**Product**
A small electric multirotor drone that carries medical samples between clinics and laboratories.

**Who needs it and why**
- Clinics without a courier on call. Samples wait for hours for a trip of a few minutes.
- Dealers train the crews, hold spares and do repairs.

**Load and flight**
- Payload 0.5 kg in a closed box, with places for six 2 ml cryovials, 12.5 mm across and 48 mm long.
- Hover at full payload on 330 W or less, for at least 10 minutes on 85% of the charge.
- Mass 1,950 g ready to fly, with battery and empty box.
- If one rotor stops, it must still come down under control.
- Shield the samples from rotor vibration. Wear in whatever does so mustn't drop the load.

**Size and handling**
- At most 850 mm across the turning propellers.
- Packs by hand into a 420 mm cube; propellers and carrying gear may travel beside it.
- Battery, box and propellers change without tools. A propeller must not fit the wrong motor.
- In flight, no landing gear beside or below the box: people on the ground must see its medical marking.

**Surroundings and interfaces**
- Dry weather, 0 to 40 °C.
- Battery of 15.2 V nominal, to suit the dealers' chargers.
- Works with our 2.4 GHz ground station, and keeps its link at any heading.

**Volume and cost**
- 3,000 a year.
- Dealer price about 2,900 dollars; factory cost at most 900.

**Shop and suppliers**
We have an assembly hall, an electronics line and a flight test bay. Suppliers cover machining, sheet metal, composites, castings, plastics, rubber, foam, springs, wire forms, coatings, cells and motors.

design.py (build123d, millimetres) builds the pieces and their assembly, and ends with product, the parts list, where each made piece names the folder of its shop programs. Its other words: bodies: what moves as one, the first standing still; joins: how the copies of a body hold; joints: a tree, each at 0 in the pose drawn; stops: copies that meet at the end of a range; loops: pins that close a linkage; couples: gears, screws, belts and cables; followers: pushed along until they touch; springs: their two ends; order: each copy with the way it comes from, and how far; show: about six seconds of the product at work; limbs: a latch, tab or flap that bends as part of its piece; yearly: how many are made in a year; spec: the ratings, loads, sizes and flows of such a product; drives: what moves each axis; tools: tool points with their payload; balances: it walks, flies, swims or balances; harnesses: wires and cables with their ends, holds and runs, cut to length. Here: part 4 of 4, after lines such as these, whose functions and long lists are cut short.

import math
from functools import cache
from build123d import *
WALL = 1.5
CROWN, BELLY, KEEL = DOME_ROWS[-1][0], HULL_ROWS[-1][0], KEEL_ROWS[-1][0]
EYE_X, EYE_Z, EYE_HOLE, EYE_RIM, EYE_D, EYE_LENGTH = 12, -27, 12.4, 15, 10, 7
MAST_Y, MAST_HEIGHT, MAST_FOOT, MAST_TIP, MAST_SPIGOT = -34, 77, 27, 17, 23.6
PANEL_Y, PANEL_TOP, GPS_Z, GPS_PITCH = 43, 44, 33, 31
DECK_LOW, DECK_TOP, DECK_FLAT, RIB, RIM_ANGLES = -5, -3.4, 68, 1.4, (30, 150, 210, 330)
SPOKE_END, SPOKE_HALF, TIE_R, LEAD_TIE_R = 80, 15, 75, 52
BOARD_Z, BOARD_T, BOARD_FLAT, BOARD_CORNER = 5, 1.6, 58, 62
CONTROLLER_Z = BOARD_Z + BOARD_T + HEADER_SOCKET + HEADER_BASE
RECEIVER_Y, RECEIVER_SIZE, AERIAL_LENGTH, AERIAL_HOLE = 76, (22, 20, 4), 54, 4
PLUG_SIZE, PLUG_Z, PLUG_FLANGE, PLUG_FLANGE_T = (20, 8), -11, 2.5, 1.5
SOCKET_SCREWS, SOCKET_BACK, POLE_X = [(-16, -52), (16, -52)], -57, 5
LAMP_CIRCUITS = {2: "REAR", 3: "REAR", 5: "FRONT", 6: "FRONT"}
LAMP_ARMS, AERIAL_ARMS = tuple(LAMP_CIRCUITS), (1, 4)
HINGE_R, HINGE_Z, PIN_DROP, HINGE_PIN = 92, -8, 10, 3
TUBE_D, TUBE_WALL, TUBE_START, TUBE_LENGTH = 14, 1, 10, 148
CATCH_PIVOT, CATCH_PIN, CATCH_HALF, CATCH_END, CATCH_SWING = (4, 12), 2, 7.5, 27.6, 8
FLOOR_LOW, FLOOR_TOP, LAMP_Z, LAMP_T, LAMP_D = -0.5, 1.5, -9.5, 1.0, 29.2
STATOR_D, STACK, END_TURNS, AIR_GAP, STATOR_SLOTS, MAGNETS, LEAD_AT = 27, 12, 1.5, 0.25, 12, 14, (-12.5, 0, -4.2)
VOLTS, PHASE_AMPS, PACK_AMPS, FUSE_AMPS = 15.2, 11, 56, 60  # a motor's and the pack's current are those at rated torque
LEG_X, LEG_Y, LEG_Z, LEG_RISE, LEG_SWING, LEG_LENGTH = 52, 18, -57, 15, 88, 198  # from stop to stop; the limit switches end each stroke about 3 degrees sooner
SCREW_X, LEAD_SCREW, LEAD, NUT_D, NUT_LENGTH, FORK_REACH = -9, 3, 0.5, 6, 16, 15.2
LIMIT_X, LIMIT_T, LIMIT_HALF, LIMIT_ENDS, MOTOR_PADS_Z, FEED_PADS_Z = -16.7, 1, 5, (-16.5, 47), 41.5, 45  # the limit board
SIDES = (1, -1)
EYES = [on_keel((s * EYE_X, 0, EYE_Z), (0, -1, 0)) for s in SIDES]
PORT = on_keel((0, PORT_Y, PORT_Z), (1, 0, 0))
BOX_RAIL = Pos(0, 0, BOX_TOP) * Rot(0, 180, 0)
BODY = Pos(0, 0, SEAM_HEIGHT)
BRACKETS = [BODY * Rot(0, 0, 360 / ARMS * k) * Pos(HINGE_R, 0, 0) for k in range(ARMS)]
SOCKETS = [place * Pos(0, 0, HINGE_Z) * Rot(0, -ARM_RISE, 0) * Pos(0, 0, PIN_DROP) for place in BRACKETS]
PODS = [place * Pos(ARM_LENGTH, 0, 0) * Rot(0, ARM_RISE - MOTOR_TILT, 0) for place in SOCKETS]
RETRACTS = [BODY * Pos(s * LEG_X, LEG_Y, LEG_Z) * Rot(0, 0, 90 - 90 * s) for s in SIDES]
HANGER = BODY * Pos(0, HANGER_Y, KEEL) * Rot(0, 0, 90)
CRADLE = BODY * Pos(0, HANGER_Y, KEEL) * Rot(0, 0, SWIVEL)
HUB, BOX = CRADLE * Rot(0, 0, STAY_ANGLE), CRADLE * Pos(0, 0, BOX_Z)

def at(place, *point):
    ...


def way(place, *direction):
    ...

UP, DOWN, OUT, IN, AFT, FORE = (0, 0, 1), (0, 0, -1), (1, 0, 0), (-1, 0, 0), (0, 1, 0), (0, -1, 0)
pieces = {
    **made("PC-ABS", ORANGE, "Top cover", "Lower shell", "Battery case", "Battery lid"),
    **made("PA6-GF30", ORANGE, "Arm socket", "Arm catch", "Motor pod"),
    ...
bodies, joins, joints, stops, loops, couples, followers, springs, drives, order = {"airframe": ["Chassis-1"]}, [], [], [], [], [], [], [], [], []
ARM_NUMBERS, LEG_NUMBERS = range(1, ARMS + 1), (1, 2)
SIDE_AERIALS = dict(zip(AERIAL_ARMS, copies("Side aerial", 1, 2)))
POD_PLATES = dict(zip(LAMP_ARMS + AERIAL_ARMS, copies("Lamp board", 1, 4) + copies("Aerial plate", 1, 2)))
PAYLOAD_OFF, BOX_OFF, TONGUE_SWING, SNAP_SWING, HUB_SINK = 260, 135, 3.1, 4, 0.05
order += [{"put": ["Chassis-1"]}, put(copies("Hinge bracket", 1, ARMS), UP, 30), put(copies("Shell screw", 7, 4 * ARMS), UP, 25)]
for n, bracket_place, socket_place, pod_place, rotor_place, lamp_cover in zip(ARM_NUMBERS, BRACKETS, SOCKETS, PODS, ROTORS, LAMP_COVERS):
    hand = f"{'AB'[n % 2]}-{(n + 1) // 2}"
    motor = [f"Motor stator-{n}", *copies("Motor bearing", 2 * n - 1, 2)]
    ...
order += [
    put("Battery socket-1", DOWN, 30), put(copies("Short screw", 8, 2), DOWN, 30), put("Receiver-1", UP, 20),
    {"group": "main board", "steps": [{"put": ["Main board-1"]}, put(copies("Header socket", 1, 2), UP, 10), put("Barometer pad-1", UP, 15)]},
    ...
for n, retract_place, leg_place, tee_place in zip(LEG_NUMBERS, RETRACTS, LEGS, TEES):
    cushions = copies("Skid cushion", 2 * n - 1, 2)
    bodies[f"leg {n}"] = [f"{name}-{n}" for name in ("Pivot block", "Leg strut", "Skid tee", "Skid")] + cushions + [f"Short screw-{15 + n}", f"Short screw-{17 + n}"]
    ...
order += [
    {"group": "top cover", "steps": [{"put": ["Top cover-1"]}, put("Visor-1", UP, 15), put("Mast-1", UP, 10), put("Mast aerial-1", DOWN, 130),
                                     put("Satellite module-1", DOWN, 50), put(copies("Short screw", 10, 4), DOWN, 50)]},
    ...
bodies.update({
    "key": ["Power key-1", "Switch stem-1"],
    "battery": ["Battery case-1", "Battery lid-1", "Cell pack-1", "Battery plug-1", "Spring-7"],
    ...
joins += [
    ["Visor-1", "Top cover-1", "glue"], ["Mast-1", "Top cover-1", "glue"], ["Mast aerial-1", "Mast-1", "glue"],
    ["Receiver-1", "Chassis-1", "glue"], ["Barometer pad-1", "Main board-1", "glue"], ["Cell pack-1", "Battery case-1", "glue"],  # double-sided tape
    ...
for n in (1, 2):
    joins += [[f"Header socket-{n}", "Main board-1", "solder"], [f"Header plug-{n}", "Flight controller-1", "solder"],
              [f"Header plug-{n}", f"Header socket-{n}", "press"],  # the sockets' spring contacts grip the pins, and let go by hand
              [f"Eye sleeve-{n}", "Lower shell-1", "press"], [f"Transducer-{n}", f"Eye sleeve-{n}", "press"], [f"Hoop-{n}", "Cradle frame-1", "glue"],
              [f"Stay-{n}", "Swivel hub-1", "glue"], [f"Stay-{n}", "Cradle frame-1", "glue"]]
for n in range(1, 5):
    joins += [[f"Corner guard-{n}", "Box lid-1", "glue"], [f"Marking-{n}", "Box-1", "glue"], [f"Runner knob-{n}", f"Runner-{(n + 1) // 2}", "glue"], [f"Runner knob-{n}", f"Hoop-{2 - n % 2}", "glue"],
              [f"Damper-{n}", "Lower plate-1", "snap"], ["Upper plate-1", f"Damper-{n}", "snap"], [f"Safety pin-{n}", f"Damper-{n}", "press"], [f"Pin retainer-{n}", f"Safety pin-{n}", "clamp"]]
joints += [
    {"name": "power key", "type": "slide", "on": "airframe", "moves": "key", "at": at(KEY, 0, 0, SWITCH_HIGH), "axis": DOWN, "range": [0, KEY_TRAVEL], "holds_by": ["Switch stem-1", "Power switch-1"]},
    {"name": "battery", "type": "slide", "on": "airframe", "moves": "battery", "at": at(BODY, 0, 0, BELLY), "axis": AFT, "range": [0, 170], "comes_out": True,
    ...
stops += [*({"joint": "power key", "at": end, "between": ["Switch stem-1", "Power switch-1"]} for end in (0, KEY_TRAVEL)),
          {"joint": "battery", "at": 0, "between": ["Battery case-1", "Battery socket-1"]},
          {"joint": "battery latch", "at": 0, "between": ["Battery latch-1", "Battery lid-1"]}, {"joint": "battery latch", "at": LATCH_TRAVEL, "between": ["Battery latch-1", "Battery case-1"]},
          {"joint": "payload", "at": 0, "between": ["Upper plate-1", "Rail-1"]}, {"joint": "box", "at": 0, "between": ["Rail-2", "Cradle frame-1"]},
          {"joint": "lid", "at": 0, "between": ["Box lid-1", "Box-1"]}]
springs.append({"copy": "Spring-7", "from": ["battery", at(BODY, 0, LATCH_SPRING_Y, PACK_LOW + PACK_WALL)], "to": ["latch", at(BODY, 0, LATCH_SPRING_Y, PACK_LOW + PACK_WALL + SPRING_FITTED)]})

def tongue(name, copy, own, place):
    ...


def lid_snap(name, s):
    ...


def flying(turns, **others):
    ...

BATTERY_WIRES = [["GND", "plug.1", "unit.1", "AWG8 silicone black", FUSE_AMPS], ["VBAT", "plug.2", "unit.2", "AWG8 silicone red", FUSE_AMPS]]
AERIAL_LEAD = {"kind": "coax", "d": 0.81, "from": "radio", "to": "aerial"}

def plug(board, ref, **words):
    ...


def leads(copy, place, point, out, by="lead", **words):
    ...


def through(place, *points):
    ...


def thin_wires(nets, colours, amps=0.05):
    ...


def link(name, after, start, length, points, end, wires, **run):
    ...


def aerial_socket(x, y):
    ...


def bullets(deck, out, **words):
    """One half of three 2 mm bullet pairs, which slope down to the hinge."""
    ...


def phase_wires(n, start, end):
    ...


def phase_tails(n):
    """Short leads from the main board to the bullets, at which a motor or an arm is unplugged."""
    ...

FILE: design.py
def arm_harness(n):
    """Three phases, and the lamp's pair: threaded before the arm goes on, and tied to the chassis with slack for folding."""
    deck, socket, pod = BRACKETS[n - 1] * Pos(-HINGE_R, 0, 0), SOCKETS[n - 1], PODS[n - 1]
    ends = {"drive": bullets(deck, OUT, mates=f"Phase tails {n}.arm", after="@main board"), "motor": leads(f"Motor stator-{n}", pod, LEAD_AT, IN, row=way(pod, *FORE), pitch=2.1)}
    holds = {"root": {"tie": "Chassis-1", "at": at(deck, TIE_R, 0, DECK_TOP + 2.4), "along": way(deck, *OUT), "after": f"Hinge pin-{n}"}}
    runs, in_tube = [["drive", 20, "root"]], through(socket, (TUBE_START, 0, 0), (80, 0, 0), (130, 0, 0))
    wires = phase_wires(n, "drive", "motor")
    if n in LAMP_ARMS:
        ends.update(feed=plug("Main board-1", f"J{20 + n}", keyed="each lead reaches only the socket at its own arm", after="@main board"), lamp=plug(POD_PLATES[n], "J1", out=way(pod, *UP)))
        holds.update(tip={"at": at(socket, 140, 0, 0), "along": way(socket, *OUT)},
                     relief={"by": "glue", "on": POD_PLATES[n], "at": at(pod, -3, 9, LAMP_Z + LAMP_T + 0.9), "along": way(pod, *OUT)})  # put on with the solder, before the board goes in
        runs += [["root", 173, *in_tube, "tip", 26, "motor"], {"via": ["feed", 40, *through(deck, (55, 13, 17), (66, 4, 7)), "root"], "cover": "twisted"},
                 {"via": ["tip", 62, *through(pod, (-16, -2, -7), (-8, -8, -6), (0, -4, -5), (-6, 2, -6), (-9, 7, -7)), "relief", 26, *through(pod, (6, 9, -6), (9, 4, -2)), "lamp"], "cover": "twisted"}]
        wires += [[f"{LAMP_CIRCUITS[n]}_{pole}>LAMP_{pole}", f"feed.{pin}", f"lamp.{pin}", "AWG28 grey", 0.05] for pin, pole in enumerate("PN", 1)]
    else:
        runs.append(["root", 199, *in_tube, "motor"])
    return {"name": f"Arm {n}", "after": f"Motor stator-{n}", "ends": ends, "holds": holds, "runs": runs, "wires": wires}


def aerial_harness(n, s):
    """A side aerial's lead: down the arm beside the phases, and under the main board to the receiver."""
    aerial, pod = SIDE_AERIALS[n], PODS[n - 1]
    return {"name": f"Side lead {n}", "after": aerial, "cables": [AERIAL_LEAD],
            "ends": {"radio": {**aerial_socket(8 * s, -7), "after": "Receiver-1"}, "aerial": leads(aerial, pod, (0, 0, LAMP_Z + LAMP_T), UP)},
            "holds": {"tie": {"tie": "Chassis-1", "at": at(BODY, LEAD_TIE_R * s, 0, DECK_TOP + 0.5), "along": (s, 0, 0), "after": "Receiver-1"}},
            "runs": [["radio", 92, *through(BODY, (10 * s, 50, 3.8), (32 * s, 26, 3.8), (37 * s, 6, 3.8)), "tie", 239, *through(BRACKETS[n - 1], (-30, -3, -2), (-24, -5, 2), (-20, -5.8, 9), (-14, -5.8, 6), (-10, -5.5, -2), (-4, -5, -3)),
                      *through(SOCKETS[n - 1], (12, -4, 0), (80, -4, 0), (140, -4, 0)), *through(pod, (-18, -4.4, -5.6), (-10, -4.4, -3.5), (-4, -2, -1.5)), "aerial"]]}


# Supply rails: VBAT, 15.2 V from the cell pack: 22 A in hover with the full payload, 56 A at the motors' rating, 60 A at their top speed. The pack's 60 A time-lag
# fuse matches the plug and lies under the leads' 68 A; its gauge tells the flight controller current, temperature and each cell's voltage, and the controller holds
# the mean current to 56 A and corrects the compass by it. +5V from the main board's converter, 0.6 A, which holds itself on; +5V_LAMP from a second one, 0.2 A;
# +3V3 from a regulator on the main board, 0.05 A, and from one on the flight controller, 0.15 A. Each rotor motor has an FD6288 bridge on the main board and
# three AWG20 phases in its arm's harness; the bridge's program can also run it slowly in reverse, for when the rotor opposite is dead. Each retract motor has a DRV8870, pulsed at 75% to give 12 V, and an AWG28 pair to its limit board, whose switches
# break the current at each end; the controller reads that current: none means arrived, 0.5 A jammed. Front and rear lamps have a switch and a resettable fuse
# each, and a pair to each lamp. The nose board works the two transducers, over a pair each, and the flight controller reads it, the satellite module and the
# receiver over their AWG28 links and the two headers.
harnesses = [
    *(harness(n) for harness in (phase_tails, arm_harness) for n in ARM_NUMBERS), *(aerial_harness(n, s) for n, s in zip(AERIAL_ARMS, SIDES)),
    link("Battery leads", "@main board", plug("Main board-1", "J3", out=UP), 80, [(-2.6, -49, 21), (-2.6, -59, 25), (-2.6, -69, 20), (-1, -73, 5), (0, -71, -7.5)],
         leads("Battery socket-1", BODY, (0, SOCKET_BACK, PLUG_Z), FORE, "solder", row=OUT, pitch=2 * POLE_X), BATTERY_WIRES),
    link("Gauge link", "@main board", plug("Main board-1", "J7"), 100, [(-4, -37, 20), (-12, -44, 26), (-14, -60, 22), (-12, -66, 6), (-9, -66, -6), (-8, -69, -17), (0, -67, -17)],
         leads("Battery socket-1", BODY, (0, SOCKET_BACK, PLUG_Z - 4.5), FORE, "solder", row=OUT, pitch=2), thin_wires("PACK_SCL PACK_SDA", "grey grey"), cover="twisted"),  # the thermistor's contact is the charger's
    link("Nose link", "@controller", plug("Main board-1", "J4"), 45, [(10, -60, 21), (11.5, -79, 21)], plug("Nose board-1", "J1"),
         thin_wires("+5V GND KEY_FEED KEY PING ECHO USB_P USB_N", "red black grey grey grey grey green white"), cover="twisted"),
    link("Receiver link", "@controller", plug("Main board-1", "J6"), 45, [(-6, 59, 19), (-7, 77, 13)], leads("Receiver-1", BODY, (-6, RECEIVER_Y + 6, DECK_TOP + RECEIVER_SIZE[2]), UP, row=OUT),
         thin_wires("+5V RC_TX RC_RX GND", "red grey grey black", 0.16), cover="twisted"),
    link("Satellite link", "@controller", plug("Main board-1", "J5"), 80, [(2, 37, 24), (4, 18, 26), (12, 18, 30), (14, 36, 24)], leads("Satellite module-1", BODY, (14, PANEL_Y, GPS_Z - 1.2), DOWN, row=OUT),
         thin_wires("+5V GPS_TX GPS_RX SCL SDA GND", "red grey grey grey grey black"), cover="twisted"),
    {"name": "Mast lead", "after": "@controller",
     "ends": {"radio": aerial_socket(4, 5), "aerial": leads("Mast aerial-1", BODY, (0, MAST_Y, CROWN + MAST_HEIGHT - WALL - AERIAL_LENGTH), DOWN)},
     "holds": {"tape": {"by": "tape", "on": "Flight controller-1", "at": at(BODY, -11, 27, CONTROLLER_Z + BOARD_T + 0.6), "along": FORE}},
     "runs": [["radio", 64, *through(BODY, (4, 66, 5), (4, 54, 14), (-8, 38, 21)), "tape", 115, *through(BODY, (-22, 6, 25), (-24, -20, 26), (-4, -33, 32), (0, -34, 45)), "aerial"]],
     "cables": [AERIAL_LEAD]},
    link("Service port", "@controller", plug("Nose board-1", "J4"), 80, [(3, -90, -14), (0, -72, -28), (2, -80, -38), (10, -88, -35)], leads("Service port-1", BODY * PORT.location, (0, 0, -8), DOWN, row=UP),
         thin_wires("USB_N USB_P GND", "white green black"), cover="twisted"),
    *(link(name, "@controller", plug("Nose board-1", f"J{n + 1}"), 75, [(14 * s, -88, -12), (15 * s, -70, -20), (12 * s, -80, -27)],
           leads(f"Transducer-{n}", BODY * eye.location, (0, 0, -EYE_LENGTH - 0.5), DOWN, row=OUT), thin_wires(nets, "red black"), cover="twisted")
      for n, s, eye, name, nets in zip((1, 2), SIDES, EYES, ("Sender", "Listener"), ("+5V TX", "RX GND"))),
    *(link(f"Retract {n}", f"@retract {n}", plug("Main board-1", f"J{30 + n}", keyed="each lead reaches only the socket on its own side"), 66,
           [(50 * s, 24, 18), (58 * s, 20, 10), (58 * s, 19, -4), (54 * s, LEG_Y, -11.5), (45 * s, LEG_Y, LEG_Z + FEED_PADS_Z)], plug(f"Limit board-{n}", "J1", out=(s, 0, 0), after=f"@limits {n}"),
           thin_wires(f"LEG{n}_1>FEED_1 LEG{n}_2>FEED_2", "red black", 0.25), cover="twisted") for n, s in zip(LEG_NUMBERS, SIDES)),
    *(link(f"Retract motor {n}", f"@limits {n}", plug(f"Limit board-{n}", "J2", out=(s, 0, 0)), 6, [], leads(f"Gearmotor-{n}", place, (SCREW_X - 1, 0, MOTOR_PADS_Z), IN, row=way(place, *AFT), pitch=3.6),
           thin_wires("MOTOR_1 MOTOR_2", "red black", 0.25)) for n, s, place in zip(LEG_NUMBERS, SIDES, RETRACTS))]

product = {
    "name": "Medical delivery hexacopter",
    "yearly": 3000,
    "pieces": pieces, "bodies": bodies, "joins": joins, "joints": joints, "stops": stops, "loops": loops, "couples": couples, "followers": followers, "springs": springs,
    "limbs": [tongue("hanger tongue", "Upper plate-1", Location(), HANGER), tongue("box tongue", "Cradle frame-1", BOX_RAIL, CRADLE), lid_snap("upper snap", 1), lid_snap("lower snap", -1)],
    "drives": drives,
    "order": order,
    "harnesses": harnesses,
    "tools": [{"on": "Box-1", "at": at(BOX, 0, 0, 0), "payload_kg": 0.5}],
    "balances": True,
    "show": [{"move": flying(2), "seconds": 0.5, "steady": True},
             {"move": flying(10, leg_1=LEG_SWING, leg_2=LEG_SWING), "seconds": 2, "steady": True},
             {"move": flying(11), "seconds": 0.5},
             {"move": {"swivel": 30, "box tongue": TONGUE_SWING}, "seconds": 0.4}, {"move": {"box": BOX_OFF}, "seconds": 0.8},
             {"move": {"upper snap": SNAP_SWING, "lower snap": SNAP_SWING}, "seconds": 0.1}, {"move": {"lid": 40}, "seconds": 0.6}, {"move": {"lid": 0}, "seconds": 0.4},
             {"move": {"upper snap": 0, "lower snap": 0}, "seconds": 0.1}, {"move": {"box": 0, **{f"catch {n}": CATCH_SWING for n in ARM_NUMBERS}}, "seconds": 0.5},
             {"move": {"box tongue": 0, **{f"fold {n}": 45 for n in ARM_NUMBERS}}, "seconds": 0.9}],
    "spec": {"grams": 1950, "volts": VOLTS, "watts": 330},
}
